We're building a driverless inspection vehicle for glasshouse growers. It drives along the rows, photographs the fruit on both sides and logs the climate, so that the grower can plan picking. We're a start-up with three growers waiting, so the first units must be in their hands this season. After that I expect about 40 a year. It's a premium machine: reliability comes before cost, but don't waste money on tooling.

It runs on concrete and on the heating pipes between the rows. The pipes are 51 mm across at 550 mm centres. Some lie straight on the floor, and a loop of the same pipe crosses the entry. The plants leave 950 mm free, the doors are 2.4 m high, and it has to turn from row to row on a 2 m main path. The fruit hangs from 0.7 to 2.1 m. Floors fall up to 5 %. We want 1 m/s, and eight hours on a charge at 170 W average. Keep it under 170 kg empty, so that two people can roll it into a van. It should carry 30 kg in all: a crate on top of the body, or up to 5 kg of that as extra instruments at the height of the upper fruit. Pickers work around it, so it must stop for them (ISO 3691-4), and it mustn't fall over if someone shoves it with 150 N at 1.5 m height. The air is warm and wet, and water drips from the roof.

The shop does machining, printing, sheet work, welding and coating. Outside we have suppliers for extrusions, castings, moulded plastic and rubber, gears, springs, composites, electronics and the usual catalogue parts.

---

**What the brief comes down to**

I size for 200 kg gross, which is 170 kg empty plus 30 kg, or 1,962 N. On a 5 % fall that pulls 98 N. Rolling drag at 3 % adds 59 N, so the floor drive must give 157 N continuously. The hardest moment is the pipe loop at the row's entry.

**1. Separate wheels for floor and pipes**

Four powered wheels with a tyre and a pipe roller on one shaft would save parts. With axles 820 mm apart and tyres 674 mm apart, though, they turn on the spot only by spinning their tyres. That wears them and spoils the travel count.

So two hub motors drive and steer on concrete, with four castors around them. Two axles with flanged rollers do the pipes. The roller treads hang 31.5 mm over the floor and the pipe's top is at 51, so the vehicle rises 19.5 mm as it enters and the floor wheels come free.

**2. Drive wheels in the middle, so that it turns within 2 m**

With the hub wheels at mid-length, the bumper corners sweep a circle of 1.61 m. Hub wheels 500 mm nearer one end would make it 2.55 m, wider than the path.

**3. Sprung hub wheels**

Six fixed wheels would leave the driven ones hanging over a dip. Each hub wheel therefore sits in a fork on an arm that pivots 250 mm behind it.

- **Spring:** 4 mm wire, 110 mm free and 90 fitted, about 215 N. It acts 310 mm from the pivot, so the tyre gets 215 × 310/250 = 267 N, plus 49 N of the wheel's own weight.
- **Grip:** at 0.6 the pair grips with about 380 N. The arms pivot 165 mm up, though, so driving forward or braking in reverse takes 165/250 = 0.66 of its own force off the tyres' load. That leaves 380/(1 + 0.6 × 0.66) = 272 N.
- **Torque:** 157 N on a 100 mm radius needs 7.9 N m a wheel. The motors give 12 rated and 30 peak.
- **Travel:** buffers stop the arm at 2.8° each way, 12 mm at the wheel. On pipes that lie on the floor, the tyres then hang 7 mm clear.

**4. Both pipe axles driven**

One driven axle would lose its drive whenever it was the one off the pipes. With both driven, each pulls the other over the loop.

- **Torque:** a 200 W servo gives 6 N m after its 10:1 gearbox. A 13 to 26 tooth chain makes that 11.5 N m, or 139 N at the 82.5 mm tread. Level pipes need 59 N; on a 5 % fall it is 157 N, against 278 N from both axles.
- **Entry:** the 195 mm flange meets the loop 44° off vertical. With about 700 N on the front axle it needs 700 × 0.0975 × sin 44° = 47 N m. The axle's peak is 34 N m, and the hub wheels supply the rest with a push of about 190 N.
- **Chain:** 34 N m on a 39.5 mm pitch radius pulls 0.86 kN, against 8.9 kN to break.
- **Shaft:** 20 mm ground steel. If two diagonal rollers carry everything, 981 N × 75 mm gives 94 MPa at the bearing. Fatigue at the sprocket's keyway is still to be worked out.
- **Rollers:** turned nylon cores with a 6 mm polyurethane tyre for grip. The flanges run inside the pipes.

**5. Three cameras on one turning mast**

A camera on a lift would have to stop and scan at each plant. Cameras on both faces of a fixed mast would double their number. Three cameras at 866, 1,464 and 2,043 mm look one way, and half a turn serves the other row.

The mast stands 144 mm behind the turntable's axis, which puts the lenses 619 mm from the plants. Neighbouring views then meet with an upright field of 52°. On the axis it would take 64°.

- **Pan drive:** 100:1 in all gives 13 N m. A 30 kg mast 0.19 m off the axis on a 5 % fall needs 2.8 N m.
- **Bearing:** an 80 × 165 × 22 mm crossed roller bearing carries the mast's overturning moment by itself: shove and weight make about 235 N m, or 3.8 kN on its 124 mm track, against some 50 kN static for this size.
- **Uprights:** two lengths of aluminium section, 25 × 90 mm. A 150 N shove at 1.5 m puts about 84 N m on each foot, or 1.3 kN on screws 65 mm apart. The foot plate's overhang, stiffened by the hood, needs its own sum before release.
- **Leads:** 1.4 m of loom lies as a loose coil under the bearing. The pan winds it between about R55 and R74, so it bends and does not twist.

**6. A welded tube frame inside a sheet body**

Two rails of 40 × 40 × 2 mm S235 tube carry everything. If the whole 200 kg stood midway between the pipe axles, each rail would see 201 N m, or 58 MPa. A moulded body would need large tools for 40 a year, so skirts, floors and lid are cut, folded and welded.

The lid is 2 mm aluminium with closed channel ribs. A 300 N crate on one 600 mm rib makes 45 N m and 33 MPa. A 300 N gas spring with a 102 mm lever lifts the lid.

**7. Dry electronics, and a vehicle that stops**

Wheel wells, a bulkhead, a gasketed plate and a hollow lid seal close off the electronics. Fans draw air through washable filters. The battery hangs low between the hub wheels: 25.6 V × 60 Ah = 1,536 Wh.

A safety scanner hangs under each end and sees 0.6 m ahead at full speed. With 380 N of grip, 200 kg stops from 1 m/s in about 0.26 m on the level, plus 0.1 m of reaction. In reverse, with 272 N, the 0.26 m becomes 0.37. Up to 0.2 m/s the scanners' field shrinks to 0.1 m, and the rubber edges back it up. They switch after 3 mm and give 20 more. Every drive has a spring brake.

**Making**

- Frame: tube is sawn; brackets are laser-cut, folded and welded on.
- Body: 1.5 and 2 mm steel sheet, welded to the frame and powder-coated white. Lid and rear deck are 2 mm aluminium.
- Turned, milled or hobbed: bearing plate, turntable disc, gear, pinion, pivot bosses, pins and roller cores.
- Tooling: a mould for the roller tyres (160 a year) and a die for the mast section (139 m a year).
- Bought: hub motors, gearmotors, bearings, chain, castors, battery, drives, cameras, scanners, safety edges, seals and switches.

**Assembly and service**

1. Weld and coat the body; set rivet nuts and cable entries.
2. Bolt on the castors. Lift in the wheel units from below, pin them and fit the droop stops.
3. Build the pipe axles on the bench, lift them into open hangers, then close and tension the chains.
4. Set the turntable's gear mesh on its plate, coil the loom and lower the plate in.
5. Fit fans, sensors, bumpers, electronics and battery; lay the harness along the rails.
6. Hang the lid, close the panels and rear deck, then fit the turntable disc, bolt the mast to it and plug it in.

Filters, fuses and drives are reached under the lid, chains from below. The mast unplugs inside its hood.

**Check against the brief**

The model that follows still lacks five changes named below: longer scanner fields with a lower creep speed, omni wheels, 3D sensors, lashing points on the lid, and varnish on the circuit board. They hold up its release.

| Target | Verdict |
|---|---|
| 950 mm between plants | met: 860 mm over the axle caps |
| 2.4 m doors | met: 2,128 mm |
| Turn on a 2 m path | met: 1.61 m swept |
| 51 mm pipes at 550 mm | met in size, about 8 mm of side play at each flange; missed in backing out, when a castor can swing into the pipe |
| Loop at the entry | to be tested, above all on wet pipes |
| Fruit from 0.7 to 2.1 m | to be tested: the cameras must see 52° upright |
| 1 m/s, 5 % fall | met in torque: 7.9 of 12 N m. Driving up forward takes a grip of 157/(632 − 104) = 0.30, to be tested on wet concrete; if it slips, the wheel springs must be stronger |
| 8 h at 170 W | met: 1,536/170 = 9.0 h with a new battery; missed once it has lost about 11 % of its capacity, so the manual has it replaced when its counter gets only 54 Ah out of a full charge |
| Under 170 kg | to be weighed: budget 130 kg, but a tally of pieces comes nearer 149. At 2.13 m high, it goes into most vans only with the mast unbolted; whether that will do must be asked |
| 30 kg load, 5 kg of it high up | lid met at 33 MPa, as even soft 5052 yields only at 65; nothing holds the crate yet, so the lid needs lashing points; mast sway to be tested |
| 150 N shove | to be tested: 217 N m on the pipes against an estimated 310 to tip; on concrete a rearward shove (225 N m) may lift the front castors until the wheel arms reach their stops |
| ISO 3691-4 | missed, for pickers on ladders (see below) and in braking. Stopping in 0.5 m on a 5 % fall takes 200 + 98 = 298 N, and in reverse even dry tyres give only 272 N. Less the fall's 98 N, that stops 200 kg in 0.57 m, plus 0.1 m of reaction, and the scanners see 0.6 m. Their fields above creep speed must grow and the creep speed drop to suit the wet stop there in reverse, which is to be measured. The rest is to be assessed |
| Warm, wet air | to be tested |
| First units this season | not shown: delivery times for die, mould, bought parts and the five changes must come in first |
| Cost | not costed |

**Weak spots that stay open**

- The fans bring in filtered but damp air, so the circuit board must be varnished, all but its plugs; the model doesn't have that yet. If relays or plugs corrode in the damp test, a sealed cooler must replace the fans.
- When level, the scanners pass only 12 mm over a pipe on the floor and the chain guards 15 mm; on the loop the guards come down to an estimated 8 mm. The growers must say how high their loops lie; for higher ones, scanners and guards must move up.
- A castor turned sideways would strike the pipe, so the vehicle must approach a row straight. The castors also swing round when it backs out, which is to be tested. Swinging inward, one overlaps the pipe by 34 mm, so backing out is missed until fixed omni wheels replace them. The four share 1,962 − 2 × 316 = 1,330 N, about 330 N each and more under the mast. A wheel that bears this, rolls sideways over floor joints and fits under the pads at 105 mm is to be chosen, and its wear is to be tested.
- The scanners look out close to the floor. Overhanging obstacles are left to the camera at each end, which is no safety device. A picker on a ladder could be struck, so the need to stop for pickers is missed until a safety-rated 3D sensor at each end watches up to the mast's top; type, place and price are to be worked out.

design.py (build123d, millimetres) builds the pieces and their assembly, and ends with product, the parts list, where each made piece names the folder of its shop programs. Its other words: bodies: what moves as one, the first standing still; joins: how the copies of a body hold; joints: a tree, each at 0 in the pose drawn; stops: copies that meet at the end of a range; loops: pins that close a linkage; couples: gears, screws, belts and cables; followers: pushed along until they touch; rolls: how it runs on the floor; springs: their two ends; cables: drawn only; order: each copy with the way it comes from, and how far; show: about six seconds of the product at work; along: threaded on before the wire is fixed; pushed: stays until it is moved on; carries: the load of its use; yearly: how many are made in a year; spec: the ratings, loads, sizes and flows of such a product; drives: what moves each axis; tools: tool points with their payload. Part 1 of 5:

FILE: design.py
"""Greenhouse inspection vehicle for concrete paths and heating-pipe rails. The front is -x, the left side -y."""

import math
from functools import cache

from build123d import *


# ---------------------------------------------------------------- sizes

# Shell
BODY_L, BODY_W, CORNER_R = 1380, 780, 45
DECK_Z, DECK_T = 360, 2
SKIRT_Z, SKIRT_T = 92, 1.5
STEP_X, STEP_Z = 590, 143  # both ends are undercut for the bumpers
SEAM_X, SEAM_GAP = 140, 6  # between lid and rear deck
LID_RIM, SHUT_GAP = 18, 1
ARCH_W, ARCH_Z, ARCH_R, FLARE_R = 210, 263, 50, 45
LINER_DEPTH, LINER_SEAM = 88, 1  # the liner's roof and legs meet where the arch's corners end
NOTCH_L, NOTCH_Z, NOTCH_R = 120, 107, 10  # lets a spanner reach the castor bolts
AXLE_HOLE = 21  # a key reaches the end screws of the rail axles
RECESS_W, RECESS_H, RECESS_Z, RECESS_DEPTH = 340, 127, 243, 12
VENT_D, VENT_Y, VENT_Z = 108, 262, 262
END_X, SIDE_Y = BODY_L / 2, BODY_W / 2
INNER_X, INNER_Y = END_X - SKIRT_T, SIDE_Y - SKIRT_T
UNDER_DECK = DECK_Z - DECK_T
LID_END, DECK_START = SEAM_X - SEAM_GAP / 2, SEAM_X + SEAM_GAP / 2
SHEET_T = 2  # end floors, rims, trays and small brackets
EDGE_BREAK = 0.3  # on the cut edges of sheets and plates too large to tumble, where a hand meets them
PANEL_T, PANEL_GAP, PANEL_SCREWS = 1.5, 3, (316, 100)
PANEL_X = END_X - RECESS_DEPTH
PANE_W, PANE_H, PANE_T, PANE_Z = 200, 64, 3, 218
TAPE_T = 1  # foam tape lets the pane grow with the heat
SIGHT_W, SIGHT_H, SIGHT_Z = 90, 40, 221  # opening behind the pane
CONTROL_Z, START_Y, KEY_SWITCH_Y, CHARGE_Y = 272, -15, -72, -122
PANEL_HOLE = 22.3  # IEC 60947-5-1, 22 mm operators
BREAKER_CASE, BREAKER_BUSH, BREAKER_FLATS = (64, 19, 52), 12, 11  # the main switch stands in the rear panel, where it is reached with the lid shut
BREAKER_STUDS, BREAKER_STUD_L = 48, 14
VENT_PLATE, VENT_PLATE_T = 124, 5
GRILLE_T, GRILLE_HOLE, GRILLE_PITCH = 1, 4.5, 7
FAN_SIZE, FAN_T, FAN_PITCH, FILTER_T = 120, 25, 105, 10  # the fans draw their air through filters
FILTER_BAR, FILTER_BAR_PITCH, FILTER_BARS = 2, 16, 7  # a grid behind each mat keeps it out of its fan

# Rims, lid and rear deck
RIM_W, FRONT_RIM_W, BEAM_W, BEAM_LIP = 30, 42, 34, 25
BUFFER_D, BUFFER_H = 20, 20
HINGE_Y, HINGE_W, HINGE_T, HINGE_LEAF, HINGE_HOLES = 305, 40, 3, 30, (20, 22)
HINGE_Z = UNDER_DECK - 1
FRONT_RIM_Z, REAR_RIM_Z = UNDER_DECK - BUFFER_H, UNDER_DECK - HINGE_T
FOAM_T, FOAM_GAP = 4.5, HINGE_T  # gasket and pads, free and squeezed
DECK_SPACER = (5.3, 10, FOAM_GAP)  # the deck's nuts clamp through these
STUD_D, CLINCH_HOLE = 5, {4: 5.4, 6: 8.7}  # flush clinch studs, and the holes of clinch nuts
DECK_STUDS = [(x, s * y) for x, y in ((164, 110), (215, 372), (565, 372)) for s in (-1, 1)]
LID_BUFFERS, LID_SWITCH = [(-600, s * 357) for s in (-1, 1)], (-520, -357)
LID_SEAL_W, LID_SEAL_H, LID_SEAL_INSET = 18, BUFFER_H + 1.5, 13  # hollow, and 24 high when free
RIB_W, RIB_H, RIB_XS = 40, 18, (-595, -425, -285, -100, 85)  # closed by the lid, they bear a sitter
SIDE_RIB_Y, SIDE_RIB_XS = 320, (-640, RIB_XS[-1] + RIB_W / 2)  # they keep the lid on its seal against the gas spring
RIB_L = 2 * SIDE_RIB_Y - RIB_W
LOCK_X, LOCK_HOLE, LOCK_FLATS = -632, 19.2, 16.2
STOP_X, LAMP_X = -555, -475
AERIAL_AT, AERIAL_LEAD, SMALL_LEAD_HOLE = (-508, -83), 34, 10  # the hole passes an SMA or M8 plug
LID_OPEN = 60
STRUT_Y, STRUT_FOOT, STRUT_HEAD = 202, (130, 197), (30, 335)  # gas spring, rod down; it lifts the lid when that is unlocked
LUG_T, LUG_GAP, LUG_HOLE, STRUT_EYE_T = 3, 7, 6.2, 6
LUG_FACE = LUG_GAP / 2 + LUG_T
STRUT_GRIP = 2 * LUG_FACE + 0.5
STAY_HOLE, STAY_FOOT, STAY_HEAD = 4, (-30, -3), (-25, 10)  # a wire stops the lid before the gas spring's stroke ends; from each pin

# Frame of square tube
TUBE, TUBE_WALL, TUBE_R = 40, 2, 4
FRAME_LOW = STEP_Z + SHEET_T
FRAME_Z, FRAME_TOP = FRAME_LOW + TUBE / 2, FRAME_LOW + TUBE
RAIL_Y, RAIL_L = 195, 1320
RAIL_IN, RAIL_OUT = RAIL_Y - TUBE / 2, RAIL_Y + TUBE / 2
BAY_XS, NOSE_X = (-185, 115), -612  # cross members round the battery, and under the front of the electronics
BRACKET_T = 5
RIVET_HOLE, RIVET_HEAD = 7, 1  # M5 rivet nuts; the trays lie on their heads
TRAY_Z, BELLY_TOP = FRAME_TOP + RIVET_HEAD, FRAME_LOW - RIVET_HEAD

# Castors
CASTOR_XS, CASTOR_Y = (-500, 320), 340
CASTOR_D, CASTOR_W, CASTOR_H, CASTOR_TRAIL = 75, 30, 105, 36
CASTOR_PLATE, CASTOR_HOLES = (80, 70, 3), (61.5, 51.5)
PAD_L, PAD_W, PAD_T = 90, 80, 8

# Hub wheels and their suspension
WHEEL_D, TYRE_W, RIM_D, WHEEL_Y = 200, 50, 130, 337
WHEEL_Z = WHEEL_D / 2
HUB_AXLE, HUB_FLATS, HUB_AXLE_L = 12, 10, 140
FORK_W, FORK_SPAN, FORK_H, FORK_KNEE, FORK_TIP = 90, 106, 128, 26, 18
FORK_DEPTH, CHEEK_T, FORK_EDGE_R = 20, 4, 4
LEAD_HOLE, LEAD_BORE, LEAD_Z, LEAD_Y, TIE_Z = 14, 11, 63, 27, 102
HUB_WASHER_T, CAP_L, CAP_OUTLET = 2.5, 37.5, 28.5  # the lead turns up inside the axle's cap
TORQUE_ARM = 28
ARM_Y = WHEEL_Y - FORK_SPAN / 2 - TUBE / 2
PIVOT_X, SPRING_X, ARM_PAST = 250, -60, 25
BOSS_D, BOSS_L, PIN_D, BUSH_OD, BUSH_L = 25, 49, 12, 14, 12
CLEVIS_GAP, CLEVIS_H, BOSS_PLAY, PIN_PLAY = 52, 32, 0.2, 0.04
PIN_HEAD, CLIP_GROOVE, CLIP_W = (18, 4), 9, 1.1  # groove to DIN 6799
PIN_GRIP = CLEVIS_GAP + 2 * BRACKET_T + 0.7
PIN_L = PIN_GRIP + 4.5
POST_D, POST_PITCH, POST_THREAD, POST_TIP_D, POST_L = 20, 2.5, (12, 48), 14, 93
SPRING_OD, SPRING_WIRE, SPRING_COILS, SPRING_L, SPRING_FREE = 34, 4, 9, 90, 110
PRELOAD_Z = FRAME_TOP + 15
SPRING_Z = PRELOAD_Z + 2 * 10 + 3  # on two thin nuts and a washer
TOWER_W, TOWER_T, TOWER_LOW = 60, 6, 118
BUFFER_GAP = 15
DROOP_W, DROOP_SCREWS, DROOP_SCREW_Z = 50, 26, 130
ARM_SWING = round(math.degrees(BUFFER_GAP / (PIVOT_X - SPRING_X)), 1)

# Rail axles, for 51 mm heating pipes at 550 centres. Both are driven: each pulls the other over the pipes' end loop while the hub wheels hang free
AXLE_XS, AXLE_Z = (-320, 500), 114
AXLE_D, AXLE_SCREW, AXLE_TAP = 20, 8, 20
TREAD_D, FLANGE_D, FLANGE_T, ROLLER_W, ROLLER_Y = 165, 195, 12, 90, 232
FLANGE_CONE, ROLLER_EDGE, ROLLER_TYRE_T, TREAD_CONE = 5, 2, 6, 0.5  # a polyurethane tyre grips the pipe; its cone is the mould's draft
ROLLER_RECESS, ROLLER_SINK, ROLLER_FLOAT = 47, 9, 0.7  # the end washers seat on the axle, so that no screw pulls through a bearing
WASHER_Y = ROLLER_Y + ROLLER_W - ROLLER_SINK + ROLLER_FLOAT
AXLE_L = 2 * WASHER_Y
SPACER_D, SPACER_BORE, END_WASHER_T = 28, 20.5, 4
HANGER_T, HANGER_TOP, HANGER_SLOT = 8, FRAME_TOP - 6, 32  # each axle is lifted in from below with its rollers on
UNIT_BOLTS, UNIT_FLANGE, UNIT_RING = 90, 12, (2.3, 33.3)  # UCFL204
KEY_W, KEY_DEPTH, KEY_TOP, ROLLER_KEY_L, SPROCKET_KEY_L = 6, 3.5, 12.8, 50, 25  # DIN 6885
SPACER_L = ROLLER_Y - RAIL_OUT + UNIT_RING[0]

# Rail drives, one in front of each axle
CHAIN_PITCH, CHAIN_ROLLER, CHAIN_PLATE, CHAIN_WIDTHS = 9.525, 6.35, 8.2, (5.72, 11)  # ISO 606 06B-1; the widths are inside and over the plates
CHAIN_LINKS, TEETH_AXLE, TEETH_MOTOR = 42, 26, 13
CHAIN_Y = 136
SPROCKET_T, SPROCKET_L, AXLE_HUB, MOTOR_HUB, SET_SCREW_Z = 5.3, 25, 46, 28, 15
SPROCKET_MID = (SPROCKET_L - SPROCKET_T) / 2
STAND_Y, STAND_T, STAND_W, STAND_LOW = 105, 6, 92, 76
STAND_BOLTS, STAND_BOLT_Y, TENSION_SLOT, TENSION_SCREW_L = 52, 158, 12, 35  # a screw pushes the stand along its slots to tension the chain
SEAT_START, SEAT_END, SEAT_Y, SEAT_Z, SEAT_T = -160, -48, 147, 176, 8  # along x from the axle
TENSION_Z = SEAT_Z - STAND_T / 2
RAIL_GEARBOX = {"size": 60, "pilot": 50, "circle": 70, "screw": 5, "shaft": 16, "reach": 40, "key": 5, "parts": (70, 95, 35, 25)}
GUARD_YS, GUARD_Z, GUARD_LIP, GUARD_SCREW_XS, GUARD_EAR = (113.5, 163.5), 67.5, 84, (-119, 72), 24  # 15 over a pipe that lies on the floor
GUARD_XS, GUARD_RAMP = (-135, 24), (24, 45)  # the pan's floor, and the length and angle of its turned-up ends

# Bumpers: a hollow rubber safety edge on a flat bar. It switches after 3 mm and gives 20 more; from the creep speed of 0.2 m/s the vehicle stops in 15
BUMPER_H, BUMPER_WALL, BUMPER_NOSE, BUMPER_R, BUMPER_Z = 35, 3, 14, 55, 122
BUMPER_X, BUMPER_Y, BUMPER_END = 716, 376, 631
BAR_T, BAR_H = 6, 25
BAR_INSET = (BUMPER_H - BAR_T) / 2
TAB_Y, TAB_W, TAB_T, TAB_SCREWS = 242, 80, 4, 46
BUMPER_LUG, BUMPER_LEAD = (70, 20, 8), (-671, -100)
TAB_X = BUMPER_X - BUMPER_H / 2 - BUMPER_LUG[2]
SCANNER_AT, SCANNER_SIZE, SCANNER_HEAD = (-633, -48), 80, 38  # under each end floor it looks out below the bumper
SCANNER_SCREWS, SCANNER_SOCKET = [(-12, s * 48) for s in (-1, 1)], (-22, 0)

# Turntable
PAN_X = 320
PEDESTAL_T, PEDESTAL_Z, PEDESTAL_LIP = 4, 283, 32
PLATE_SIZE, PLATE_T, PLATE_CORNER, PLATE_BORE, SEAT_DEPTH = 280, 12, 20, 134, 2
PLATE_BOLTS = [(s * 118, y) for s in (-1, 1) for y in (-95, 0, 95)]
PLATE_TOP = PEDESTAL_Z + PLATE_T
SLEW_BORE, SLEW_OD, SLEW_W, SLEW_TRACK, SLEW_INNER, SLEW_OUTER, SLEW_HOLES = 80, 165, 22, 124, 97, 148, 10
SLEW_Z = PLATE_TOP - SEAT_DEPTH
MODULE, GEAR_TEETH, PINION_TEETH, BACKLASH = 2, 90, 18, 0.1
GEAR_Z = SLEW_Z + SLEW_W
GEAR_BOSS, GEAR_W, GEAR_HUB, GEAR_BORE, SPIGOT_L = (112, 3), 16, 120, 66, 3
SPIGOT_D = SLEW_BORE - 0.04
GEAR_TOP = GEAR_BOSS[1] + GEAR_W
PINION_R, PINION_ANGLE = MODULE * (GEAR_TEETH + PINION_TEETH) / 2, 228
PINION_W, PINION_KEY_TOP, PINION_WASHER = 24, 7.8, (18, 2)
PAN_GEARBOX = {"size": 42, "pilot": 35, "circle": 50, "screw": 4, "shaft": 12, "reach": 30, "key": 4, "parts": (55, 60, 30, 20), "shoulder": (15, 7)}
PAN_FLANGE_T, PAN_EARS, PAN_RISER = 6, 66, (6.4, 16, 15)  # the gearbox stands through the plate, so that the mesh lies at the middle of its shaft
PAN_WINDOW, MESH_HOLE, MESH_WASHER = (54, 45), 9, (6.4, 17, 3)  # the play in the holes sets the backlash
PAN_FLANGE_Z = PLATE_TOP + PAN_RISER[2]
PINION_Z = PAN_FLANGE_Z + PAN_GEARBOX["shoulder"][1]
STRIKER_R, STRIKER_HEAD = 74, 13
DOG_R, DOG_REACH, DOG_TAIL, DOG_W, DOG_NOSE, DOG_T, DOG_SWING = 112, 40, 20, 16, 8, 5, 22
DOG_BLOCK, DOG_BLOCK_Y, DOG_BOLTS, DOG_PIN_BACK = (54, 40, 40), -119, (28, 8), 17
DOWEL_L, DOG_PIN_HOLE, DOG_BORE = 24, 5.97, 6.1
DOG_PIN_X = round((DOG_W / 2 + 3 + DOG_PIN_BACK * math.sin(math.radians(DOG_SWING))) / math.cos(math.radians(DOG_SWING)), 1)
HOME_Y, HOME_Z, HOME_GAP, HOME_SCREWS = 104, 340, 1, (22, 122)
DISC_D, DISC_T, DISC_Z, DISC_SINK, DISC_RECESS = 266, 14, 362, 6, 112
SEAL_SEAT, SEAL_H, SEAL_LIP = 254, 6, 282
GEAR_H = DISC_Z - GEAR_Z
DECK_HOLE = 132
DECK_JACKS = [(x, s * y) for x, y in ((-62, 127), (62, 127), (127, 47)) for s in (-1, 1)]  # set to a gauge, they carry the deck under the seal's lip
JACK_PAD, JACK_L = (20, 7), 65

# Mast; it stands off the turntable's centre
FOOT_T, FOOT_BOLT_R, FOOT_HOLE = 8, 117, 70
COLLAR_WALL, COLLAR_H = 2.5, 20  # keeps water that runs down the mast out of the bore
FOOT_Z = DISC_Z + DISC_T
MAST_Z, MAST_TOP = FOOT_Z + FOOT_T, 2124
MAST_W, MAST_DEPTH, MAST_Y = 190, 90, 144
UPRIGHT_W, UPRIGHT_WALL, PORT_V, SLOT_V, LINE_V = 25, 2, 32.5, 20, 15
PORT_D, PORT_WALL, PORT_TAP = 6.8, 3, 20
SLOT_OPEN, SLOT_LIP, SLOT_W, SLOT_DEPTH = 6.2, 2, 11.2, 7.4  # for slot 6 nuts
CAP_T, CAP_H, BACK_T = 3, 30, 1.5
UPRIGHT_L = MAST_TOP - CAP_T - MAST_Z
UPRIGHT_X, UPRIGHT_Y = (MAST_W - UPRIGHT_W) / 2, MAST_Y + MAST_DEPTH / 2
OPENING = MAST_W - 2 * UPRIGHT_W
BACK_SCREW_ZS = [60 + 270 * k for k in range(7)]
WINDOW_ZS, WINDOW_L, WINDOW_H, WINDOW_PLATE_H, WINDOW_EAR = (866, 1464, 2043), 109, 40, 60, 41
CAMERA_SCREWS, CAMERA_DEPTH, CAMERA_PLUG = (40, 24), 42, (16, 15, 34)  # an angled plug leads down behind each camera
PROBE_Z, PROBE_SCREWS, PROBE_SOCKET_X = 800, 50, 14
COUPLER_XS, COUPLER_Y, COUPLER_Z, COUPLER_D, COUPLER_L = (-36, -12, 12, 36), 75, 40, 16, 36  # the mast unplugs inside its hood
HOOD_T, DRUM_H, HOOD_H, HOOD_FLANGE, LEDGE_W = 3, 60, 200, 22, 20
SLOPE_Y, SLOPE_ANGLE = 5, 47
SLOPE_L = (HOOD_H - DRUM_H) / math.sin(math.radians(SLOPE_ANGLE))
COVER_SCREW_X, COVER_SCREWS_UP, DRUM_SCREW_ANGLES = 84, (26, 162), (200, 270, 340)
TIE_BOLT_Z = 130  # ties the hood to the uprights
LOOM_X, LOOM_D, LOOM_LIFT, LOOM_STUD = -7, 16, 10.3, 14.5  # P-clips 16 x 12 for M5
LOOM_CLIP_ZS, LOOM_GRIP = (790, 1330, 1900), (-80, 244)  # up the mast, and on the front pedestal
CLIP_T, LOOM_LAY, LOOM_BEND = 1.8, 4.3, 25  # a P-clip's legs; each lead's distance from the loom's middle; the loom's least radius

# Under the turntable the loom lies as a loose coil of 1.4 m between a turning clip and a fixed one.
# The pan winds it in to R55 and out to R74, so that it bends and is not twisted
COIL_R, COIL_START, COIL_END, COIL_TURNS = SLEW_INNER / 2 + LOOM_STUD, 7 * 360 / SLEW_HOLES, 90, 3  # the clips' angles, and the whole turns between them
COIL_SPACER = (5.3, 10, 12)
CUP_D, CUP_H, CUP_FLOOR, CUP_DRAIN, CUP_OUTLET = 164, 91, 3, 60, (112, 36)  # the outlet's angle and width in degrees
CUP_LUG_R, CUP_LUG_W, CUP_LUG_T = 95, 18, 4
CUP_Z = PEDESTAL_Z - CUP_H

# Battery, electronics and sensors
BATTERY, BATTERY_Z, BATTERY_PAD_T = (250, 320, 180), 103, 3
BATTERY_X, BAY_HALF = sum(BAY_XS) / 2, (BAY_XS[1] - BAY_XS[0]) / 2
TERMINALS, BATTERY_PORT = {"plus": (-95, 120), "minus": (-95, 60)}, (-35, 120)
TRAY_SCREW_Y, STRAP_W, STRAP_PAD, STRAP_PAD_X = 120, 40, 30, 100
BELLY_X, BELLY_L, BELLY_Z, BELLY_SCREWS = 243, 202, 100, 160
SHELF_X, SHELF_L, SHELF_W, SHELF_T, SHELF_PITCH, SHELF_GASKET_T = -425, 408, 414, 5, 185, 1.5
SHELF_Z = TRAY_Z + SHELF_T
WELL_X, WELL_Y, WELL_Z = -603, 209.5, 222  # wheel wells, bulkhead, plate and lid shut the electronics in
BULKHEAD_X, BULKHEAD_TOP, BULKHEAD_LIP = -218, FRONT_RIM_Z - SHEET_T, 20
OUTLET_H, LID_LEADS_Y = UNDER_DECK - BULKHEAD_TOP + 1.5, -76  # the fans' air leaves through a strip of foam on the bulkhead, 30 high when free
ENTRY_Y, ENTRY_Z, ENTRY_HOLE = 225, 264, 63
ENTRY_WAYS = [(a, b) for b in (-18, -6, 6, 18) for a in (-18, -6, 6, 18)]
SHELF_ENTRY_AT, SHELF_ENTRY_HOLE, SHELF_ENTRY_WAYS = (-357, -26), 32, [(6, 0), (-6, 0)]
POLE_LEAD_Z, POLE_LEAD_YS, BREAKER_LEAD_Y = 292, {"plus": 167.5, "minus": 96}, 152
UNITS = {  # place on the electronics plate and case size; each has a screwed flange at both ends
    "computer": ((-545, -95), (130, 130, 60)), "router": ((-415, -113), (80, 100, 28)), "imu": ((-415, -15), (44, 44, 20)),
    "hub drive": ((-385, 98), (97, 130, 32)), "front drive": ((-457, 104), (34, 118, 76)), "rear drive": ((-497, 104), (34, 118, 76)),
    "pan drive": ((-537, 104), (34, 118, 76)), "converter": ((-592, 110), (70, 74, 32))}
SERVOS = ("front drive", "rear drive", "pan drive")
UNIT_EAR, UNIT_EAR_T = 12, 3
DIN_X, DIN_Y, DIN_L, DIN_H = -280, 79, 242, 7.5  # EN 60715 rail, 35 x 7.5
DIN_DEVICES = {"contactor": (167.5, 45, 72), "precharge": (136, 18, 68), "terminals": (106, 42, 42),
               "fuses": (67, 36, 58), "safety relay": (26.5, 45, 92), "speed monitor": (-18.5, 45, 92)}  # place along the rail, width, height
BOARD_AT, BOARD_SIZE, BOARD_T, BOARD_HOLES, BOARD_LIFT = (-295, -112), (110, 130), 1.6, (100, 120), 8
BOARD_PORTS = {name: (x, y) for x, names in (  # the middle of each keyed plug; like plugs have like pins
    (-47, ("supply", "right fan", "front right sonar", "front left sonar", "left fan", "lamp")),
    (47, ("can out", "can in", "safety", "home", "rear right sonar", "rear left sonar"))) for y, name in zip((46, 29, 12, -12, -29, -46), names)}
SONAR_X, SONAR_Y, SONAR_D = 622, 275, 18
EYE_X, EYE_Y, EYE_KNEE, EYE_TILT, EYE_UP, EYE_SCREWS = 636, 45, 205, 15, 24, 45  # rail cameras

CLEAR = {3: 3.4, 4: 4.5, 5: 5.5, 6: 6.6, 8: 9, 10: 11}  # ISO 273, medium
PITCH = {3: 0.5, 4: 0.7, 5: 0.8, 6: 1, 8: 1.25, 10: 1.5}
SUNK_HEAD = 8.96  # ISO 10642, M4
SIDES = (-1, 1)
LOW = (Align.CENTER, Align.CENTER, Align.MIN)
HIGH = (Align.CENTER, Align.CENTER, Align.MAX)
X, Y, Z = Vector(1, 0, 0), Vector(0, 1, 0), Vector(0, 0, 1)


# ---------------------------------------------------------------- shared features

def at(x, y, z, axis=Z):
    """A place whose +z is the given axis: a screw's head lies on it, a hole goes in under it."""
    return Location(Plane((x, y, z), x_dir=Y if abs(axis.X) > 0.9 else X, z_dir=axis))


def up(distance):
    return Pos(0, 0, distance)


def behind(distance):
    """The far side of a wall, facing away from it: where a nut goes."""
    return at(0, 0, -distance, -Z)


def polar(radius, degrees):
    return radius * math.cos(math.radians(degrees)), radius * math.sin(math.radians(degrees))


def ring_of(diameter, count, z=0, start=0):
    return [Pos(*polar(diameter / 2, start + 360 * k / count), z) for k in range(count)]


def grid(dx, dy, z=0):
    return [Pos(i * dx / 2, j * dy / 2, z) for i in SIDES for j in SIDES]


def within(frames, places):
    return [frame * place for frame in frames for place in places]


def holes(places, diameter, depth):
    with Locations(*places):
        Cylinder(diameter / 2, depth, align=HIGH, mode=Mode.SUBTRACT)


def block(x0, x1, y0, y1, z0, z1, mode=Mode.ADD):
    with Locations(((x0 + x1) / 2, (y0 + y1) / 2, (z0 + z1) / 2)):
        Box(abs(x1 - x0), abs(y1 - y0), abs(z1 - z0), mode=mode)


def disc(diameter, z0, z1, mode=Mode.ADD):
    with Locations((0, 0, (z0 + z1) / 2)):
        Cylinder(diameter / 2, abs(z1 - z0), mode=mode)


def skin_edges(sheet, thickness):
    """Where a sheet's cut faces meet its two skins."""
    cut = [face for face in sheet.faces() if 2 * face.area / sum(edge.length for edge in face.edges()) < thickness]
    edges = [edge for face in cut for edge in face.edges()]
    return ShapeList(edge for edge in edges if edges.count(edge) == 1)


def break_edges(edges, size):
    """A size of 0 leaves them as the laser cuts them."""
    if size:
        chamfer(edges, size)


def outline(*corners):
    """A face through corners (x, y), or (x, y, radius) where they are rounded."""
    points = [c[:2] for c in corners]
    turning = sum(a[0] * b[1] - b[0] * a[1] for a, b in zip(points, points[1:] + points[:1]))
    with BuildSketch() as face:
        Polygon(*(points if turning > 0 else points[::-1]), align=None)
        for x, y, radius in (c for c in corners if len(c) > 2):
            fillet(face.vertices().sort_by_distance((x, y, 0))[0], radius)
    return face.sketch


def bent(path, thickness, radius=None):
    """The section of a bent sheet that lies to the left of path; the inside radius is one thickness unless given."""
    radius = radius or thickness
    points = [Vector(p) for p in path]
    runs = [(b - a).normalized() for a, b in zip(points, points[1:])]
    lefts = [Vector(-run.Y, run.X) for run in runs]
    near, far = [path[0]], [tuple(points[0] + lefts[0] * thickness)[:2]]
    for point, a, b in zip(points[1:], lefts, lefts[1:]):
        other, turns_left = point + (a + b) * thickness / (1 + a.dot(b)), a.cross(b).Z > 0
        near.append((point.X, point.Y, radius + thickness * turns_left))
        far.append((other.X, other.Y, radius + thickness * (not turns_left)))
    return outline(*near, path[-1], tuple(points[-1] + lefts[-1] * thickness)[:2], *far[::-1])


def section(*corners):
    """Half the section of a round piece, as (radius, z), ready to revolve about z."""
    return Plane.XZ * outline(*corners)


def gear_outline(teeth):
    """Involute teeth of 20 degrees, one of them on +x."""
    pitch = MODULE * teeth / 2
    base, tip, root = pitch * math.cos(math.radians(20)), pitch + MODULE, pitch - 1.25 * MODULE
    start = max(base, root)

    def half_angle(radius):
        roll = math.acos(base / radius)
        return math.degrees((math.pi * MODULE / 2 - BACKLASH) / (2 * pitch) + math.tan(math.radians(20)) - math.radians(20) - math.tan(roll) + roll)

    edges = []
    for k in range(teeth):
        middle, next_one = 360 * k / teeth, 360 * (k + 1) / teeth
        for side in SIDES:
            edges.append(Edge.make_three_point_arc(*(polar(r, middle + side * half_angle(r)) for r in (start, (start + tip) / 2, tip))))
            if start > root:
                edges.append(Edge.make_line(*(polar(r, middle + side * half_angle(start)) for r in (root, start))))
        edges.append(Edge.make_circle(tip, Plane.XY, middle - half_angle(tip), middle + half_angle(tip)))
        edges.append(Edge.make_circle(root, Plane.XY, middle + half_angle(start), next_one - half_angle(start)))
    return Face(Wire.combine(edges)[0])


def chain_layout():
    """Distance of the sprockets, the chain's pins, and the angle at which a pin lies on each sprocket."""
    big, small = (CHAIN_PITCH / 2 / math.sin(math.pi / n) for n in (TEETH_AXLE, TEETH_MOTOR))
    lean = 0
    for _ in range(20):
        run = (CHAIN_LINKS - TEETH_AXLE * (0.5 + lean / math.pi) - TEETH_MOTOR * (0.5 - lean / math.pi)) / 2
        lean = math.atan2(big - small, run * CHAIN_PITCH)
    apart, top = run * CHAIN_PITCH / math.cos(lean), 90 - math.degrees(lean)
    wrap, pins = TEETH_MOTOR * top / 180, []
    for s in range(CHAIN_LINKS):
        if s < run:
            pins.append(Vector(polar(big, top)) + Vector(polar(s * CHAIN_PITCH, top - 90)))
        elif s < run + wrap:
            pins.append(Vector(apart, 0) + Vector(polar(small, top - (s - run) * 360 / TEETH_MOTOR)))
        elif s < 2 * run + wrap:
            pins.append(Vector(apart, 0) + Vector(polar(small, -top)) + Vector(polar((s - run - wrap) * CHAIN_PITCH, -top - 90)))
        else:
            pins.append(Vector(polar(big, -top - (s - 2 * run - wrap) * 360 / TEETH_AXLE)))
    return apart, pins, top, top - (math.ceil(run) - run) * 360 / TEETH_MOTOR


# ---------------------------------------------------------------- places

HERE = Location()
ENDS = [HERE, Rot(0, 0, 180)]  # front, rear
WHEELS = [Pos(0, -WHEEL_Y, WHEEL_Z), Pos(0, WHEEL_Y, WHEEL_Z) * Rot(0, 0, 180)]  # left, right; -y points outward
ARCHES = [Pos(0, s * (INNER_Y - LINER_DEPTH / 2), 0) for s in SIDES]
TOWERS = [Pos(SPRING_X, -ARM_Y, 0), Pos(SPRING_X, ARM_Y, 0) * Rot(0, 0, 180)]
PIVOTS = [at(PIVOT_X, s * ARM_Y, FRAME_Z, s * Y) for s in SIDES]
CASTORS = [Pos(x, s * CASTOR_Y, CASTOR_H) for x in CASTOR_XS for s in SIDES]
DRIVES = [Pos(x, 0, 0) for x in AXLE_XS]  # front, rear
BEARING_UNITS = within(DRIVES, [at(0, s * RAIL_OUT, AXLE_Z, -s * Y) for s in SIDES])

CHAIN_C, CHAIN_PINS, AXLE_PHASE, MOTOR_PHASE = chain_layout()
CHAINS = within(DRIVES, [Pos(0, CHAIN_Y, AXLE_Z) * Rot(90, 0, 0) * Rot(0, 0, 180)])
DRIVE_AXLES = within(CHAINS, [Pos(0, 0, CHAIN_Y) * Rot(0, 0, AXLE_PHASE)])
AXLE_ENDS = within(DRIVE_AXLES, [HERE, Rot(180, 0, 0)])
AXLE_SPROCKETS, MOTOR_SPROCKETS = within(CHAINS, [Rot(0, 0, AXLE_PHASE)]), within(CHAINS, [Pos(CHAIN_C, 0, 0) * Rot(0, 0, MOTOR_PHASE)])
STANDS = within(DRIVES, [Pos(-CHAIN_C, 0, 0)])
STAND_FACE = Pos(0, STAND_Y, AXLE_Z) * Rot(-90, 0, 0)
RAIL_MOTORS = within(STANDS, [STAND_FACE])

PAN = Pos(PAN_X, 0, 0)
PAN_MOTOR = Rot(0, 0, PINION_ANGLE) * Pos(PINION_R, 0, 0)
PINION = PAN * PAN_MOTOR * Rot(0, 0, 180 / PINION_TEETH)
MAST = PAN * Pos(0, 0, MAST_Z)
SLOPE = Pos(0, SLOPE_Y, DRUM_H) * Rot(SLOPE_ANGLE, 0, 0)
WINDOWS = [PAN * Pos(0, MAST_Y, z) for z in WINDOW_ZS]

PANEL = Location(Plane((-PANEL_X, 0, RECESS_Z), x_dir=-Y, z_dir=-X))
VENTS = [at(-INNER_X, s * VENT_Y, VENT_Z, X) for s in SIDES]
CONTROLS = {name: Pos(-y, CONTROL_Z - RECESS_Z) for name, y in (("key", KEY_SWITCH_Y), ("start", START_Y), ("charge", CHARGE_Y))}
BREAKER_PLACE = Pos(0, CONTROL_Z - RECESS_Z)
EYE = Pos(-EYE_X, EYE_Y, EYE_KNEE) * Rot(0, -EYE_TILT, 0) * at(0, 0, EYE_UP, -X)
TABS = within(ENDS, [Pos(-TAB_X, s * TAB_Y, BUMPER_Z) for s in SIDES])
HINGES = [Pos(SEAM_X, s * HINGE_Y, HINGE_Z) for s in SIDES]
STRUT_PINS = [at(x, STRUT_Y, z, -Y) for x, z in (STRUT_FOOT, STRUT_HEAD)]
STRUT_L = math.dist(STRUT_FOOT, STRUT_HEAD)
STRUT = Location(Plane((STRUT_FOOT[0], STRUT_Y, STRUT_FOOT[1]), x_dir=(STRUT_HEAD[0] - STRUT_FOOT[0], 0, STRUT_HEAD[1] - STRUT_FOOT[1]), z_dir=-Y))
UNIT_PLACES = {name: Pos(*place, SHELF_Z) for name, (place, _) in UNITS.items()}
BOARD = Pos(*BOARD_AT, SHELF_Z + BOARD_LIFT)
SCANNER = Pos(*SCANNER_AT, STEP_Z)
ENTRIES = [at(BULKHEAD_X + SKIRT_T, s * ENTRY_Y, ENTRY_Z, X) for s in SIDES]
POLE_LEAD_HOLES = [at(BULKHEAD_X + SKIRT_T, y, POLE_LEAD_Z, X) for y in POLE_LEAD_YS.values()]
SHELF_ENTRY = Pos(*SHELF_ENTRY_AT, SHELF_Z)
COUPLERS = [at(x, COUPLER_Y, COUPLER_Z, Y) for x in COUPLER_XS]

# Screw patterns that two pieces share
BOARD_SCREWS = [Pos(s * BOARD_HOLES[0] / 2, k * BOARD_HOLES[1] / 2) for s in SIDES for k in (-1, 0, 1)]
SHELF_SCREWS = [Pos(SHELF_X + k * SHELF_PITCH, s * RAIL_Y, SHELF_Z) for k in (-1, 0, 1) for s in SIDES]
UNIT_SCREWS = [Pos(x, y + s * (size[1] + UNIT_EAR) / 2, SHELF_Z) for (x, y), size in UNITS.values() for s in SIDES]
DIN_SCREWS = [Pos(DIN_X, DIN_Y + s * (DIN_L / 2 - 8), SHELF_Z) for s in SIDES]
BELLY_SCREW_PLACES = [at(BELLY_X + i * BELLY_SCREWS / 2, s * RAIL_Y, BELLY_TOP - PANEL_T, -Z) for i in SIDES for s in SIDES]
GUARD_SCREWS = [at(x, RAIL_Y, BELLY_TOP - PANEL_T, -Z) for x in GUARD_SCREW_XS]
STAND_BOLT_PLACES = [at(s * STAND_BOLTS / 2, STAND_BOLT_Y, SEAT_Z - STAND_T, -Z) for s in SIDES]
TENSION_HOLE = at(SEAT_END + SEAT_T, STAND_BOLT_Y, TENSION_Z, X)
SCANNER_SCREW_PLACES = [at(x, y, 0, -Z) for x, y in SCANNER_SCREWS]
RAIL_NUTS = within(SHELF_SCREWS, [Pos(0, 0, -SHELF_T - RIVET_HEAD)]) + within(BELLY_SCREW_PLACES + within(DRIVES, GUARD_SCREWS), [Pos(0, 0, -PANEL_T - RIVET_HEAD)])
BAY_NUTS = [Pos(x, k * TRAY_SCREW_Y, FRAME_TOP) for x in BAY_XS for k in (-1, 0, 1)]
FORK_LEAD_HOLES = [at(0, -FORK_SPAN / 2, LEAD_Z, -Y), Pos(0, -LEAD_Y, FORK_H)]
FLOOR_HOLE = Pos(*BUMPER_LEAD, FRAME_LOW)
LID_HOLE = Pos(AERIAL_AT[0] + AERIAL_LEAD, AERIAL_AT[1], DECK_Z)
EYE_FOOT_SCREWS = [at(-EYE_X - 20, EYE_Y + s * 20, STEP_Z, -Z) for s in SIDES]
EYE_CAMERA_SCREWS = [EYE * at(s * EYE_SCREWS / 2, 0, -SHEET_T, -Z) for s in SIDES]
HINGE_SCREWS = within(HINGES, [Pos(HINGE_HOLES[0], s * HINGE_HOLES[1] / 2, UNDER_DECK - HINGE_Z) for s in SIDES])
HINGE_STUDS = within(HINGES, [at(-HINGE_HOLES[0], s * HINGE_HOLES[1] / 2, UNDER_DECK - HINGE_Z, -Z) for s in SIDES])
DROOP_SCREW_PLACES = [at(s * DROOP_SCREWS / 2, ARM_Y - RAIL_OUT, DROOP_SCREW_Z, Y) for s in SIDES]
TAB_SCREW_PLACES = [at(TAB_T, s * TAB_SCREWS / 2, 0, X) for s in SIDES]
TORQUE_SCREW = at(0, FORK_SPAN / 2 + BRACKET_T, TORQUE_ARM, Y)
FOOT_BOLTS = ring_of(2 * FOOT_BOLT_R, 6)
PORTS = [Pos(i * UPRIGHT_X, UPRIGHT_Y + j * PORT_V) for i in SIDES for j in SIDES]
BACK_SCREWS = [at(s * UPRIGHT_X, MAST_Y + MAST_DEPTH + BACK_T, z, Y) for s in SIDES for z in BACK_SCREW_ZS]
TIE_BOLTS = [at(s * UPRIGHT_X, MAST_Y + MAST_DEPTH + BACK_T, TIE_BOLT_Z, Y) for s in SIDES]
PROBE_SCREW_PLACES = [at(s * PROBE_SCREWS / 2, MAST_Y + MAST_DEPTH, PROBE_Z, -Y) for s in SIDES]
SLOPE_SCREWS = [SLOPE * Pos(s * COVER_SCREW_X, up, SHEET_T) for s in SIDES for up in COVER_SCREWS_UP]
DRUM_SCREWS = [Pos(*polar(COVER_SCREW_X, a), DRUM_H + SHEET_T) for a in DRUM_SCREW_ANGLES]
EAR_SCREWS = [at(s * (OPENING / 2 - SHEET_T), MAST_DEPTH / 2 - SLOT_V, k * WINDOW_EAR, -s * X) for s in SIDES for k in SIDES]
CAMERA_SCREW_PLACES = [at(s * CAMERA_SCREWS[0] / 2, CAMERA_SCREWS[1], -WINDOW_PLATE_H / 2, -Z) for s in SIDES]
DOG_BLOCK_BOLTS = [at(s * DOG_BOLTS[0] / 2, DOG_BLOCK_Y + DOG_BOLTS[1], 0, -Z) for s in SIDES]
DOG_PINS = [Pos(s * DOG_PIN_X, -DOG_R - DOG_PIN_BACK) for s in SIDES]
PAN_EAR_PLACES = [Pos(0, s * PAN_EARS / 2) for s in SIDES]
MAST_CLIPS = [at(LOOM_X, MAST_Y + MAST_DEPTH, z - MAST_Z, -Y) for z in LOOM_CLIP_ZS]
PEDESTAL_CLIP = at(-PLATE_SIZE / 2, *LOOM_GRIP, -X) * Rot(0, 0, -90)
CUP_LUGS = [Rot(0, 0, angle) for angle in (60, 180, 300)]
CUP_SCREWS = within(CUP_LUGS, [at(CUP_LUG_R, 0, 0, -Z)])
TURNING_CLIP = Rot(0, 0, COIL_START) * Pos(COIL_R, 0, SLEW_Z - COIL_SPACER[2]) * Rot(0, 180, 0)
FIXED_CLIP = Rot(0, 0, COIL_END) * Pos(COIL_R, 0, CUP_Z) * Rot(0, 0, 180)
HOME_SCREW_PLACES = [Pos(s * HOME_SCREWS[0] / 2, HOME_SCREWS[1]) for s in SIDES]


# ---------------------------------------------------------------- welded frame

def square_tube(length, rivet_nuts=()):
    """Along x, about its middle."""
    with BuildPart() as tube:
        with BuildSketch(Plane.YZ):
            RectangleRounded(TUBE, TUBE, TUBE_R)
            RectangleRounded(TUBE - 2 * TUBE_WALL, TUBE - 2 * TUBE_WALL, TUBE_R - TUBE_WALL, mode=Mode.SUBTRACT)
        extrude(amount=length / 2, both=True)
        if rivet_nuts:
            holes(rivet_nuts, RIVET_HOLE, TUBE_WALL)
    return tube.part


def frame_rail(side):
    return square_tube(RAIL_L, [Pos(0, -side * RAIL_Y, -FRAME_Z) * p for p in RAIL_NUTS if p.position.Y * side > 0])


def make_left_rail():
    return frame_rail(-1)


def make_right_rail():
    return frame_rail(1)


def make_cross_member():
    return square_tube(2 * RAIL_IN)


def make_bay_member():
    return square_tube(2 * RAIL_IN, [Pos(k * TRAY_SCREW_Y, 0, TUBE / 2) for k in (-1, 0, 1)])


def make_outrigger():
    return square_tube(INNER_Y - RAIL_OUT)


def make_castor_post():
    return square_tube(FRAME_LOW - CASTOR_H - PAD_T)


def make_castor_pad():
    with BuildPart() as pad:
        with BuildSketch():
            RectangleRounded(PAD_L, PAD_W, 8)
            Circle(6, mode=Mode.SUBTRACT)  # drains the post
        extrude(amount=PAD_T)
        holes(grid(*CASTOR_HOLES, PAD_T), 8, PAD_T)
    return pad.part


def make_drive_hanger():
    top, low = HANGER_TOP - AXLE_Z, -18
    with BuildPart() as hanger:
        with BuildSketch():
            add(outline((-45, top, 4), (-62, 10, 10), (-62, low, 10), (62, low, 10), (62, 10, 10), (45, top, 4)))
            with Locations((0, low)):
                SlotCenterToCenter(-2 * low, HANGER_SLOT, rotation=90, mode=Mode.SUBTRACT)
        extrude(amount=HANGER_T)
        holes(ring_of(UNIT_BOLTS, 2, HANGER_T), 10, HANGER_T)
    return hanger.part


def make_clevis():
    """About the pivot, which is z."""
    back, half = CASTOR_XS[1] - TUBE / 2 - PIVOT_X, CLEVIS_GAP / 2 + BRACKET_T
    with BuildPart() as clevis:
        extrude(Plane.XZ * bent([(-CLEVIS_H, -half), (back, -half), (back, half), (-CLEVIS_H, half)], BRACKET_T), CLEVIS_H / 2, both=True)
        with BuildSketch():
            with Locations((back, 0)):
                SlotCenterToCenter(2 * back, CLEVIS_H)
            Circle(PIN_D / 2, mode=Mode.SUBTRACT)
        extrude(amount=half, both=True, mode=Mode.INTERSECT)
    return clevis.part


def make_spring_tower():
    """About the spring's axis; +y points at the rail."""
    rail, top = ARM_Y - RAIL_OUT, SPRING_Z + SPRING_L + TOWER_T
    with BuildPart() as tower:
        extrude(Plane.YZ * bent([(rail, TOWER_LOW), (rail, top), (-22, top)], TOWER_T), TOWER_W / 2, both=True)
        fillet(tower.edges().filter_by(Axis.Z).group_by(Axis.Y)[0], 12)
        holes([Pos(0, 0, top)], 6, TOWER_T)
        holes(DROOP_SCREW_PLACES, CLEAR[6], TOWER_T)
    return tower.part


def make_pedestal():
    """The one in front of the turntable's axis."""
    web, half = -PLATE_SIZE / 2, PLATE_SIZE / 2 - PLATE_CORNER
    knee = PEDESTAL_Z - 3 * PEDESTAL_T
    with BuildPart() as pedestal:
        extrude(Plane.XZ * bent([(web + PEDESTAL_LIP, PEDESTAL_Z), (web, PEDESTAL_Z), (web, FRAME_TOP)], PEDESTAL_T), RAIL_OUT, both=True)
        foot, arch = RAIL_OUT - TUBE_R, RAIL_IN - 10
        side = [(arch - 45, FRAME_TOP + 48, 30), (arch, FRAME_TOP), (foot, FRAME_TOP), (foot, FRAME_TOP + 20), (half, knee), (half, PEDESTAL_Z + 1)]
        extrude(Plane.YZ * outline(*side, *((-y, *rest) for y, *rest in side[::-1])), PLATE_SIZE, both=True, mode=Mode.INTERSECT)
        holes([Pos(x, y, PEDESTAL_Z) for x, y in PLATE_BOLTS if x < 0], CLINCH_HOLE[6], PEDESTAL_T)
        holes([PEDESTAL_CLIP * Pos(LOOM_STUD, 0)], STUD_D, PEDESTAL_T)
    return pedestal.part


def make_motor_seat():
    """About the axle; it is welded into the corner of the right rail and a cross member."""
    with BuildPart() as seat:
        block(SEAT_START, SEAT_END, SEAT_Y, RAIL_IN, SEAT_Z, SEAT_Z + SEAT_T)
        holes(within([Pos(-CHAIN_C, 0, STAND_T)], STAND_BOLT_PLACES), 8, SEAT_T)
    return seat.part


def make_tension_lug():
    """About the axle, at the end of the motor's seat."""
    top = SEAT_Z + SEAT_T
    with BuildPart() as lug:
        extrude(Plane.YZ.offset(SEAT_END) * outline((SEAT_Y, top), (SEAT_Y, TENSION_Z - 11, 6), (RAIL_IN, TENSION_Z - 11), (RAIL_IN, top)), SEAT_T)
        holes([TENSION_HOLE], 6, SEAT_T)
    return lug.part


def make_strut_post():
    """About the gas spring's lower pin."""
    foot = FRAME_TOP - STRUT_FOOT[1]
    with BuildPart() as post:
        extrude(outline((-48, foot), (24, foot), (12, 12, 10), (-38, 12, 10)), -LUG_T)
        holes([HERE], LUG_HOLE, LUG_T)
        holes([Pos(*STAY_FOOT)], STAY_HOLE, LUG_T)
    return post.part


# ---------------------------------------------------------------- shell

def plan(x0, x1, inset=0, ends=(True, True)):
    """The body's outline between x0 and x1, inset from its sides; ends: which of the two has round corners."""
    y, radius = SIDE_Y - inset, (CORNER_R - inset,)
    front, rear = (radius if rounded else () for rounded in ends)
    return outline((x0, -y, *front), (x1, -y, *rear), (x1, y, *rear), (x0, y, *front))


def make_left_skirt(edge_break=EDGE_BREAK):
    """Half the skirt, from the middle of the front to the middle of the rear."""
    low, arch = SKIRT_Z, ARCH_W / 2

    def notch(x):
        return [(x - NOTCH_L / 2, low), (x - NOTCH_L / 2, NOTCH_Z, NOTCH_R), (x + NOTCH_L / 2, NOTCH_Z, NOTCH_R), (x + NOTCH_L / 2, low)]

    lid_line, deck_line, far = DECK_Z - LID_RIM - SHUT_GAP, UNDER_DECK - SHUT_GAP, END_X + 1
    side = outline((-far, STEP_Z), (-STEP_X, STEP_Z), (-STEP_X, low), *notch(CASTOR_XS[0]),
                   (-arch, low, FLARE_R), (-arch, ARCH_Z, ARCH_R), (arch, ARCH_Z, ARCH_R), (arch, low, FLARE_R),
                   *notch(CASTOR_XS[1]), (STEP_X, low), (STEP_X, STEP_Z), (far, STEP_Z),
                   (far, deck_line), (DECK_START, deck_line), (DECK_START, lid_line), (-far, lid_line))
    with BuildPart() as skirt:
        extrude(bent([(-END_X, 0), (-END_X, -SIDE_Y), (END_X, -SIDE_Y), (END_X, 0)], SKIRT_T, CORNER_R - SKIRT_T), DECK_Z)
        extrude(Plane.XZ * side, BODY_W, both=True, mode=Mode.INTERSECT)
        block(-far, far, -RECESS_W / 2, 1, RECESS_Z - RECESS_H / 2, RECESS_Z + RECESS_H / 2, Mode.SUBTRACT)
        holes([at(-END_X, -VENT_Y, VENT_Z, -X)], VENT_D, SKIRT_T)
        holes([at(x, -SIDE_Y, AXLE_Z, -Y) for x in AXLE_XS], AXLE_HOLE, SKIRT_T)
        break_edges(skin_edges(skirt.part, SKIRT_T).filter_by_position(Axis.Y, -BODY_W, -1), edge_break)  # the ends are welded to the other half
    return skirt.part


def make_right_skirt(edge_break=EDGE_BREAK):
    with BuildPart() as skirt:
        add(mirror(make_left_skirt(edge_break), Plane.XZ, mode=Mode.PRIVATE))
    return skirt.part


def make_end_floor(edge_break=EDGE_BREAK):
    """The front one: the floor of the overhang and the wall of the step."""
    with BuildPart() as floor:
        extrude(Plane.XZ * bent([(-END_X, STEP_Z), (-STEP_X, STEP_Z), (-STEP_X, SKIRT_Z)], SHEET_T), INNER_Y, both=True)
        extrude(plan(-INNER_X, 0, SKIRT_T), DECK_Z, mode=Mode.INTERSECT)
        for side in SIDES:  # room for the rollers' flanges
            block(-STEP_X - 10, 0, side * (ROLLER_Y - 6), side * (ROLLER_Y + FLANGE_T + 10), 0, DECK_Z, Mode.SUBTRACT)
        break_edges(skin_edges(floor.part, SHEET_T), edge_break)
        holes([Pos(-SONAR_X, s * SONAR_Y, FRAME_LOW) for s in SIDES], SONAR_D + 0.5, SHEET_T)
        holes([FLOOR_HOLE], SMALL_LEAD_HOLE, SHEET_T)
        holes(EYE_FOOT_SCREWS, CLEAR[4], SHEET_T)
        holes(within([SCANNER], SCANNER_SCREW_PLACES), CLINCH_HOLE[4], SHEET_T)
        holes([SCANNER * Pos(*SCANNER_SOCKET, SHEET_T)], 18, SHEET_T)
    return floor.part

def make_arch_liner():
    """Roofs a wheel arch; y = 0 is the middle of its depth."""
    out, top = ARCH_W / 2 + SKIRT_T, ARCH_Z + SKIRT_T
    with BuildPart() as liner:
        extrude(Plane.XZ * bent([(out, SKIRT_Z), (out, top), (-out, top), (-out, SKIRT_Z)], SKIRT_T, ARCH_R), LINER_DEPTH / 2, both=True)
        block(-ARCH_W, ARCH_W, -LINER_DEPTH, LINER_DEPTH, 0, ARCH_Z - ARCH_R, Mode.SUBTRACT)
    return liner.part


def make_arch_liner_leg():
    """Lines the rear side of a wheel arch, and its flare."""
    arch = ARCH_W / 2
    path = [(arch, ARCH_Z - ARCH_R - LINER_SEAM), (arch, SKIRT_Z), (arch + FLARE_R + 12, SKIRT_Z)]
    with BuildPart() as leg:
        extrude(Plane.XZ * bent(path, SKIRT_T, FLARE_R - SKIRT_T), LINER_DEPTH / 2, both=True)
    return leg.part


def make_right_wheel_well():
    """Roofs the front roller and castor; its corner is welded shut."""
    relief = 3 * SKIRT_T
    with BuildPart() as well:
        extrude(Plane.YZ.offset(BULKHEAD_X) * bent([(INNER_Y, WELL_Z), (WELL_Y, WELL_Z), (WELL_Y, FRAME_TOP)], SKIRT_T), WELL_X + relief - BULKHEAD_X)
        extrude(Plane.XZ.offset(-INNER_Y) * bent([(WELL_X + 2 * relief, WELL_Z), (WELL_X, WELL_Z), (WELL_X, FRAME_LOW)], SKIRT_T), INNER_Y - RAIL_OUT)
    return well.part


def make_left_wheel_well():
    with BuildPart() as well:
        add(mirror(make_right_wheel_well(), Plane.XZ, mode=Mode.PRIVATE))
    return well.part


def make_bulkhead():
    """The back wall of the electronics' room; between the rails its foot lies under the plate's gasket."""
    path = [(BULKHEAD_X + BULKHEAD_LIP, BULKHEAD_TOP), (BULKHEAD_X, BULKHEAD_TOP), (BULKHEAD_X, FRAME_TOP), (BULKHEAD_X - BULKHEAD_LIP, FRAME_TOP)]
    with BuildPart() as bulkhead:
        extrude(Plane.XZ * bent(path, SKIRT_T), INNER_Y, both=True)
        for side in SIDES:
            block(-END_X, 0, side * (RAIL_IN - 0.5), side * SIDE_Y, 0, FRAME_TOP + SKIRT_T, Mode.SUBTRACT)
        holes(ENTRIES, ENTRY_HOLE, SKIRT_T)
        holes(POLE_LEAD_HOLES, LEAD_HOLE, SKIRT_T)
    return bulkhead.part


def make_front_rim(edge_break=EDGE_BREAK):
    with BuildPart() as rim:
        with BuildSketch(Plane.XY.offset(FRONT_RIM_Z)):
            add(plan(-INNER_X, LID_END, SKIRT_T, (True, False)))
            add(plan(-INNER_X + FRONT_RIM_W, END_X, SKIRT_T + FRONT_RIM_W), mode=Mode.SUBTRACT)
        extrude(amount=-SHEET_T)
        inner = rim.edges().filter_by(Plane.XY).filter_by(lambda edge: abs(edge.center().Y) < INNER_Y - FRONT_RIM_W / 2 and edge.center().X > FRONT_RIM_W / 2 - INNER_X)
        break_edges(inner, edge_break)  # the outer edge is welded to the skirts
        holes([Pos(x, y, FRONT_RIM_Z) for x, y in LID_BUFFERS], CLEAR[6], SHEET_T)
        holes([Pos(*LID_SWITCH, FRONT_RIM_Z)], 12.5, SHEET_T)
    return rim.part


def make_rear_rim():
    """A ring under the rear deck; its front side is folded down as the beam that carries the hinges, from skirt to skirt."""
    beam = DECK_START + 1
    start = beam + 3 * SHEET_T
    with BuildPart() as rim:
        with BuildSketch(Plane.XY.offset(REAR_RIM_Z)):
            add(plan(start, INNER_X, SKIRT_T, (False, True)))
            add(plan(beam + BEAM_W, INNER_X - RIM_W, SKIRT_T + RIM_W), mode=Mode.SUBTRACT)
        extrude(amount=-SHEET_T)
        extrude(Plane.XZ * bent([(start, REAR_RIM_Z), (beam, REAR_RIM_Z), (beam, REAR_RIM_Z - BEAM_LIP)], SHEET_T), INNER_Y, both=True)
        holes([Pos(x, y, REAR_RIM_Z) for x, y in DECK_STUDS], CLEAR[6], SHEET_T)
        holes(HINGE_SCREWS, CLINCH_HOLE[4], HINGE_T + SHEET_T)
    return rim.part


def make_deck_gasket():
    """Drawn free; the deck squeezes it by a third, down to the spacers."""
    start, edge = DECK_START + 8, SKIRT_T + 2
    with BuildPart() as gasket:
        with BuildSketch():
            add(plan(start, END_X - edge, edge, (False, True)))
            add(plan(DECK_START + 1 + BEAM_W, INNER_X - RIM_W, SKIRT_T + RIM_W), mode=Mode.SUBTRACT)
            with Locations(*((SEAM_X, s * HINGE_Y) for s in SIDES)):
                Rectangle(2 * HINGE_LEAF + 4, HINGE_W + 4, mode=Mode.SUBTRACT)
            with Locations(*DECK_STUDS):
                Circle(DECK_SPACER[1] / 2 + 0.25, mode=Mode.SUBTRACT)
        extrude(amount=FOAM_T)
    return gasket.part


def make_rear_deck(edge_break=EDGE_BREAK):
    with BuildPart() as deck:
        extrude(plan(DECK_START, END_X, 0, (False, True)), DECK_T)
        break_edges(skin_edges(deck.part, DECK_T), edge_break)
        holes([Pos(PAN_X, 0, DECK_T)], DECK_HOLE, DECK_T)
        holes([Pos(x, y, DECK_T) for x, y in DECK_STUDS], STUD_D, DECK_T)
    return deck.part


def make_lid_top(edge_break=EDGE_BREAK):
    with BuildPart() as top:
        with BuildSketch():
            add(plan(-END_X, LID_END, 0, (True, False)))
            with Locations((STOP_X, 0), (LAMP_X, 0)):
                Circle(PANEL_HOLE / 2, mode=Mode.SUBTRACT)
            with Locations(tuple(LID_HOLE.position)[:2]):
                Circle(SMALL_LEAD_HOLE / 2, mode=Mode.SUBTRACT)
            add(Pos(LOCK_X, 0) * flatted(LOCK_HOLE, LOCK_FLATS), mode=Mode.SUBTRACT)
        extrude(amount=DECK_T)
        under, *_, over = top.faces().sort_by(Axis.Z)
        break_edges([*over.outer_wire().edges(), under.edges().sort_by(Axis.X)[-1]], edge_break)  # the rim is welded under the other three sides
        holes([up(-UNDER_DECK) * stud for stud in HINGE_STUDS], STUD_D, DECK_T)
    return top.part


def make_lid_rim(edge_break=EDGE_BREAK):
    with BuildPart() as rim:
        extrude(bent([(LID_END, SIDE_Y), (-END_X, SIDE_Y), (-END_X, -SIDE_Y), (LID_END, -SIDE_Y)], DECK_T, CORNER_R - DECK_T), DECK_T - LID_RIM)
        break_edges(skin_edges(rim.part, DECK_T).filter_by_position(Axis.Z, -LID_RIM, -1), edge_break)  # the top is welded to the lid
    return rim.part


def lid_channel(length):
    """Along y; it hangs under z = 0 by both its edges."""
    half = RIB_W / 2
    with BuildPart() as rib:
        extrude(Plane.XZ * bent([(-half, 0), (-half, -RIB_H), (half, -RIB_H), (half, 0)], DECK_T), length / 2, both=True)
    return rib.part


def make_lid_rib():
    return lid_channel(RIB_L)


def make_lid_side_rib():
    return lid_channel(SIDE_RIB_XS[1] - SIDE_RIB_XS[0])


def make_lid_lug():
    """About the gas spring's upper pin; it reaches back to the last rib."""
    top, rib = UNDER_DECK - STRUT_HEAD[1], RIB_XS[-1] - RIB_W / 2 - STRUT_HEAD[0]
    with BuildPart() as lug:
        extrude(outline((-50, top), (-30, 0), (-10, -11, 10), (12, -11, 10), (rib, top - RIB_H + 2 * DECK_T), (rib, top)), -LUG_T)
        holes([HERE], LUG_HOLE, LUG_T)
        holes([Pos(*STAY_HEAD)], STAY_HOLE, LUG_T)
    return lug.part


def make_recess_tray():
    """Behind the skirt's opening; z = 0 is the face of the panel that it carries."""
    back, lip, w, h = -PANEL_T - SHEET_T, RECESS_DEPTH - SKIRT_T, RECESS_W / 2 + SHEET_T, RECESS_H / 2 + SHEET_T
    relief = 2.5 * SHEET_T
    with BuildPart() as tray:
        extrude(Plane.XZ * bent([(-w, lip), (-w, back), (w, back), (w, lip)], SHEET_T), h - relief, both=True)
        extrude(Plane.YZ * bent([(-h, lip), (-h, back), (h, back), (h, lip)], SHEET_T), w - relief, both=True)
        with BuildSketch():
            RectangleRounded(RECESS_W - 50, RECESS_H - 32, 6)
        extrude(amount=back, mode=Mode.SUBTRACT)
        holes(grid(*PANEL_SCREWS), CLINCH_HOLE[4], -back)
    return tray.part


def end_panel(opening, places, edge_break):
    with BuildPart() as panel:
        with BuildSketch():
            RectangleRounded(RECESS_W - 2 * PANEL_GAP, RECESS_H - 2 * PANEL_GAP, 3)
            with Locations((-EYE_Y, SIGHT_Z - RECESS_Z)):
                RectangleRounded(SIGHT_W, SIGHT_H, 6, mode=Mode.SUBTRACT)
            with Locations(*places):
                add(opening, mode=Mode.SUBTRACT)
        extrude(amount=-PANEL_T)
        break_edges([edge for face in panel.faces().filter_by(Plane.XY) for edge in face.outer_wire().edges()], edge_break)
        holes(grid(*PANEL_SCREWS), CLEAR[4], PANEL_T)
    return panel.part


def make_front_panel(edge_break=EDGE_BREAK):
    return end_panel(Circle(PANEL_HOLE / 2), CONTROLS.values(), edge_break)


def make_rear_panel(edge_break=EDGE_BREAK):
    return end_panel(flatted(BREAKER_BUSH + 0.2, BREAKER_FLATS + 0.2), [BREAKER_PLACE], edge_break)
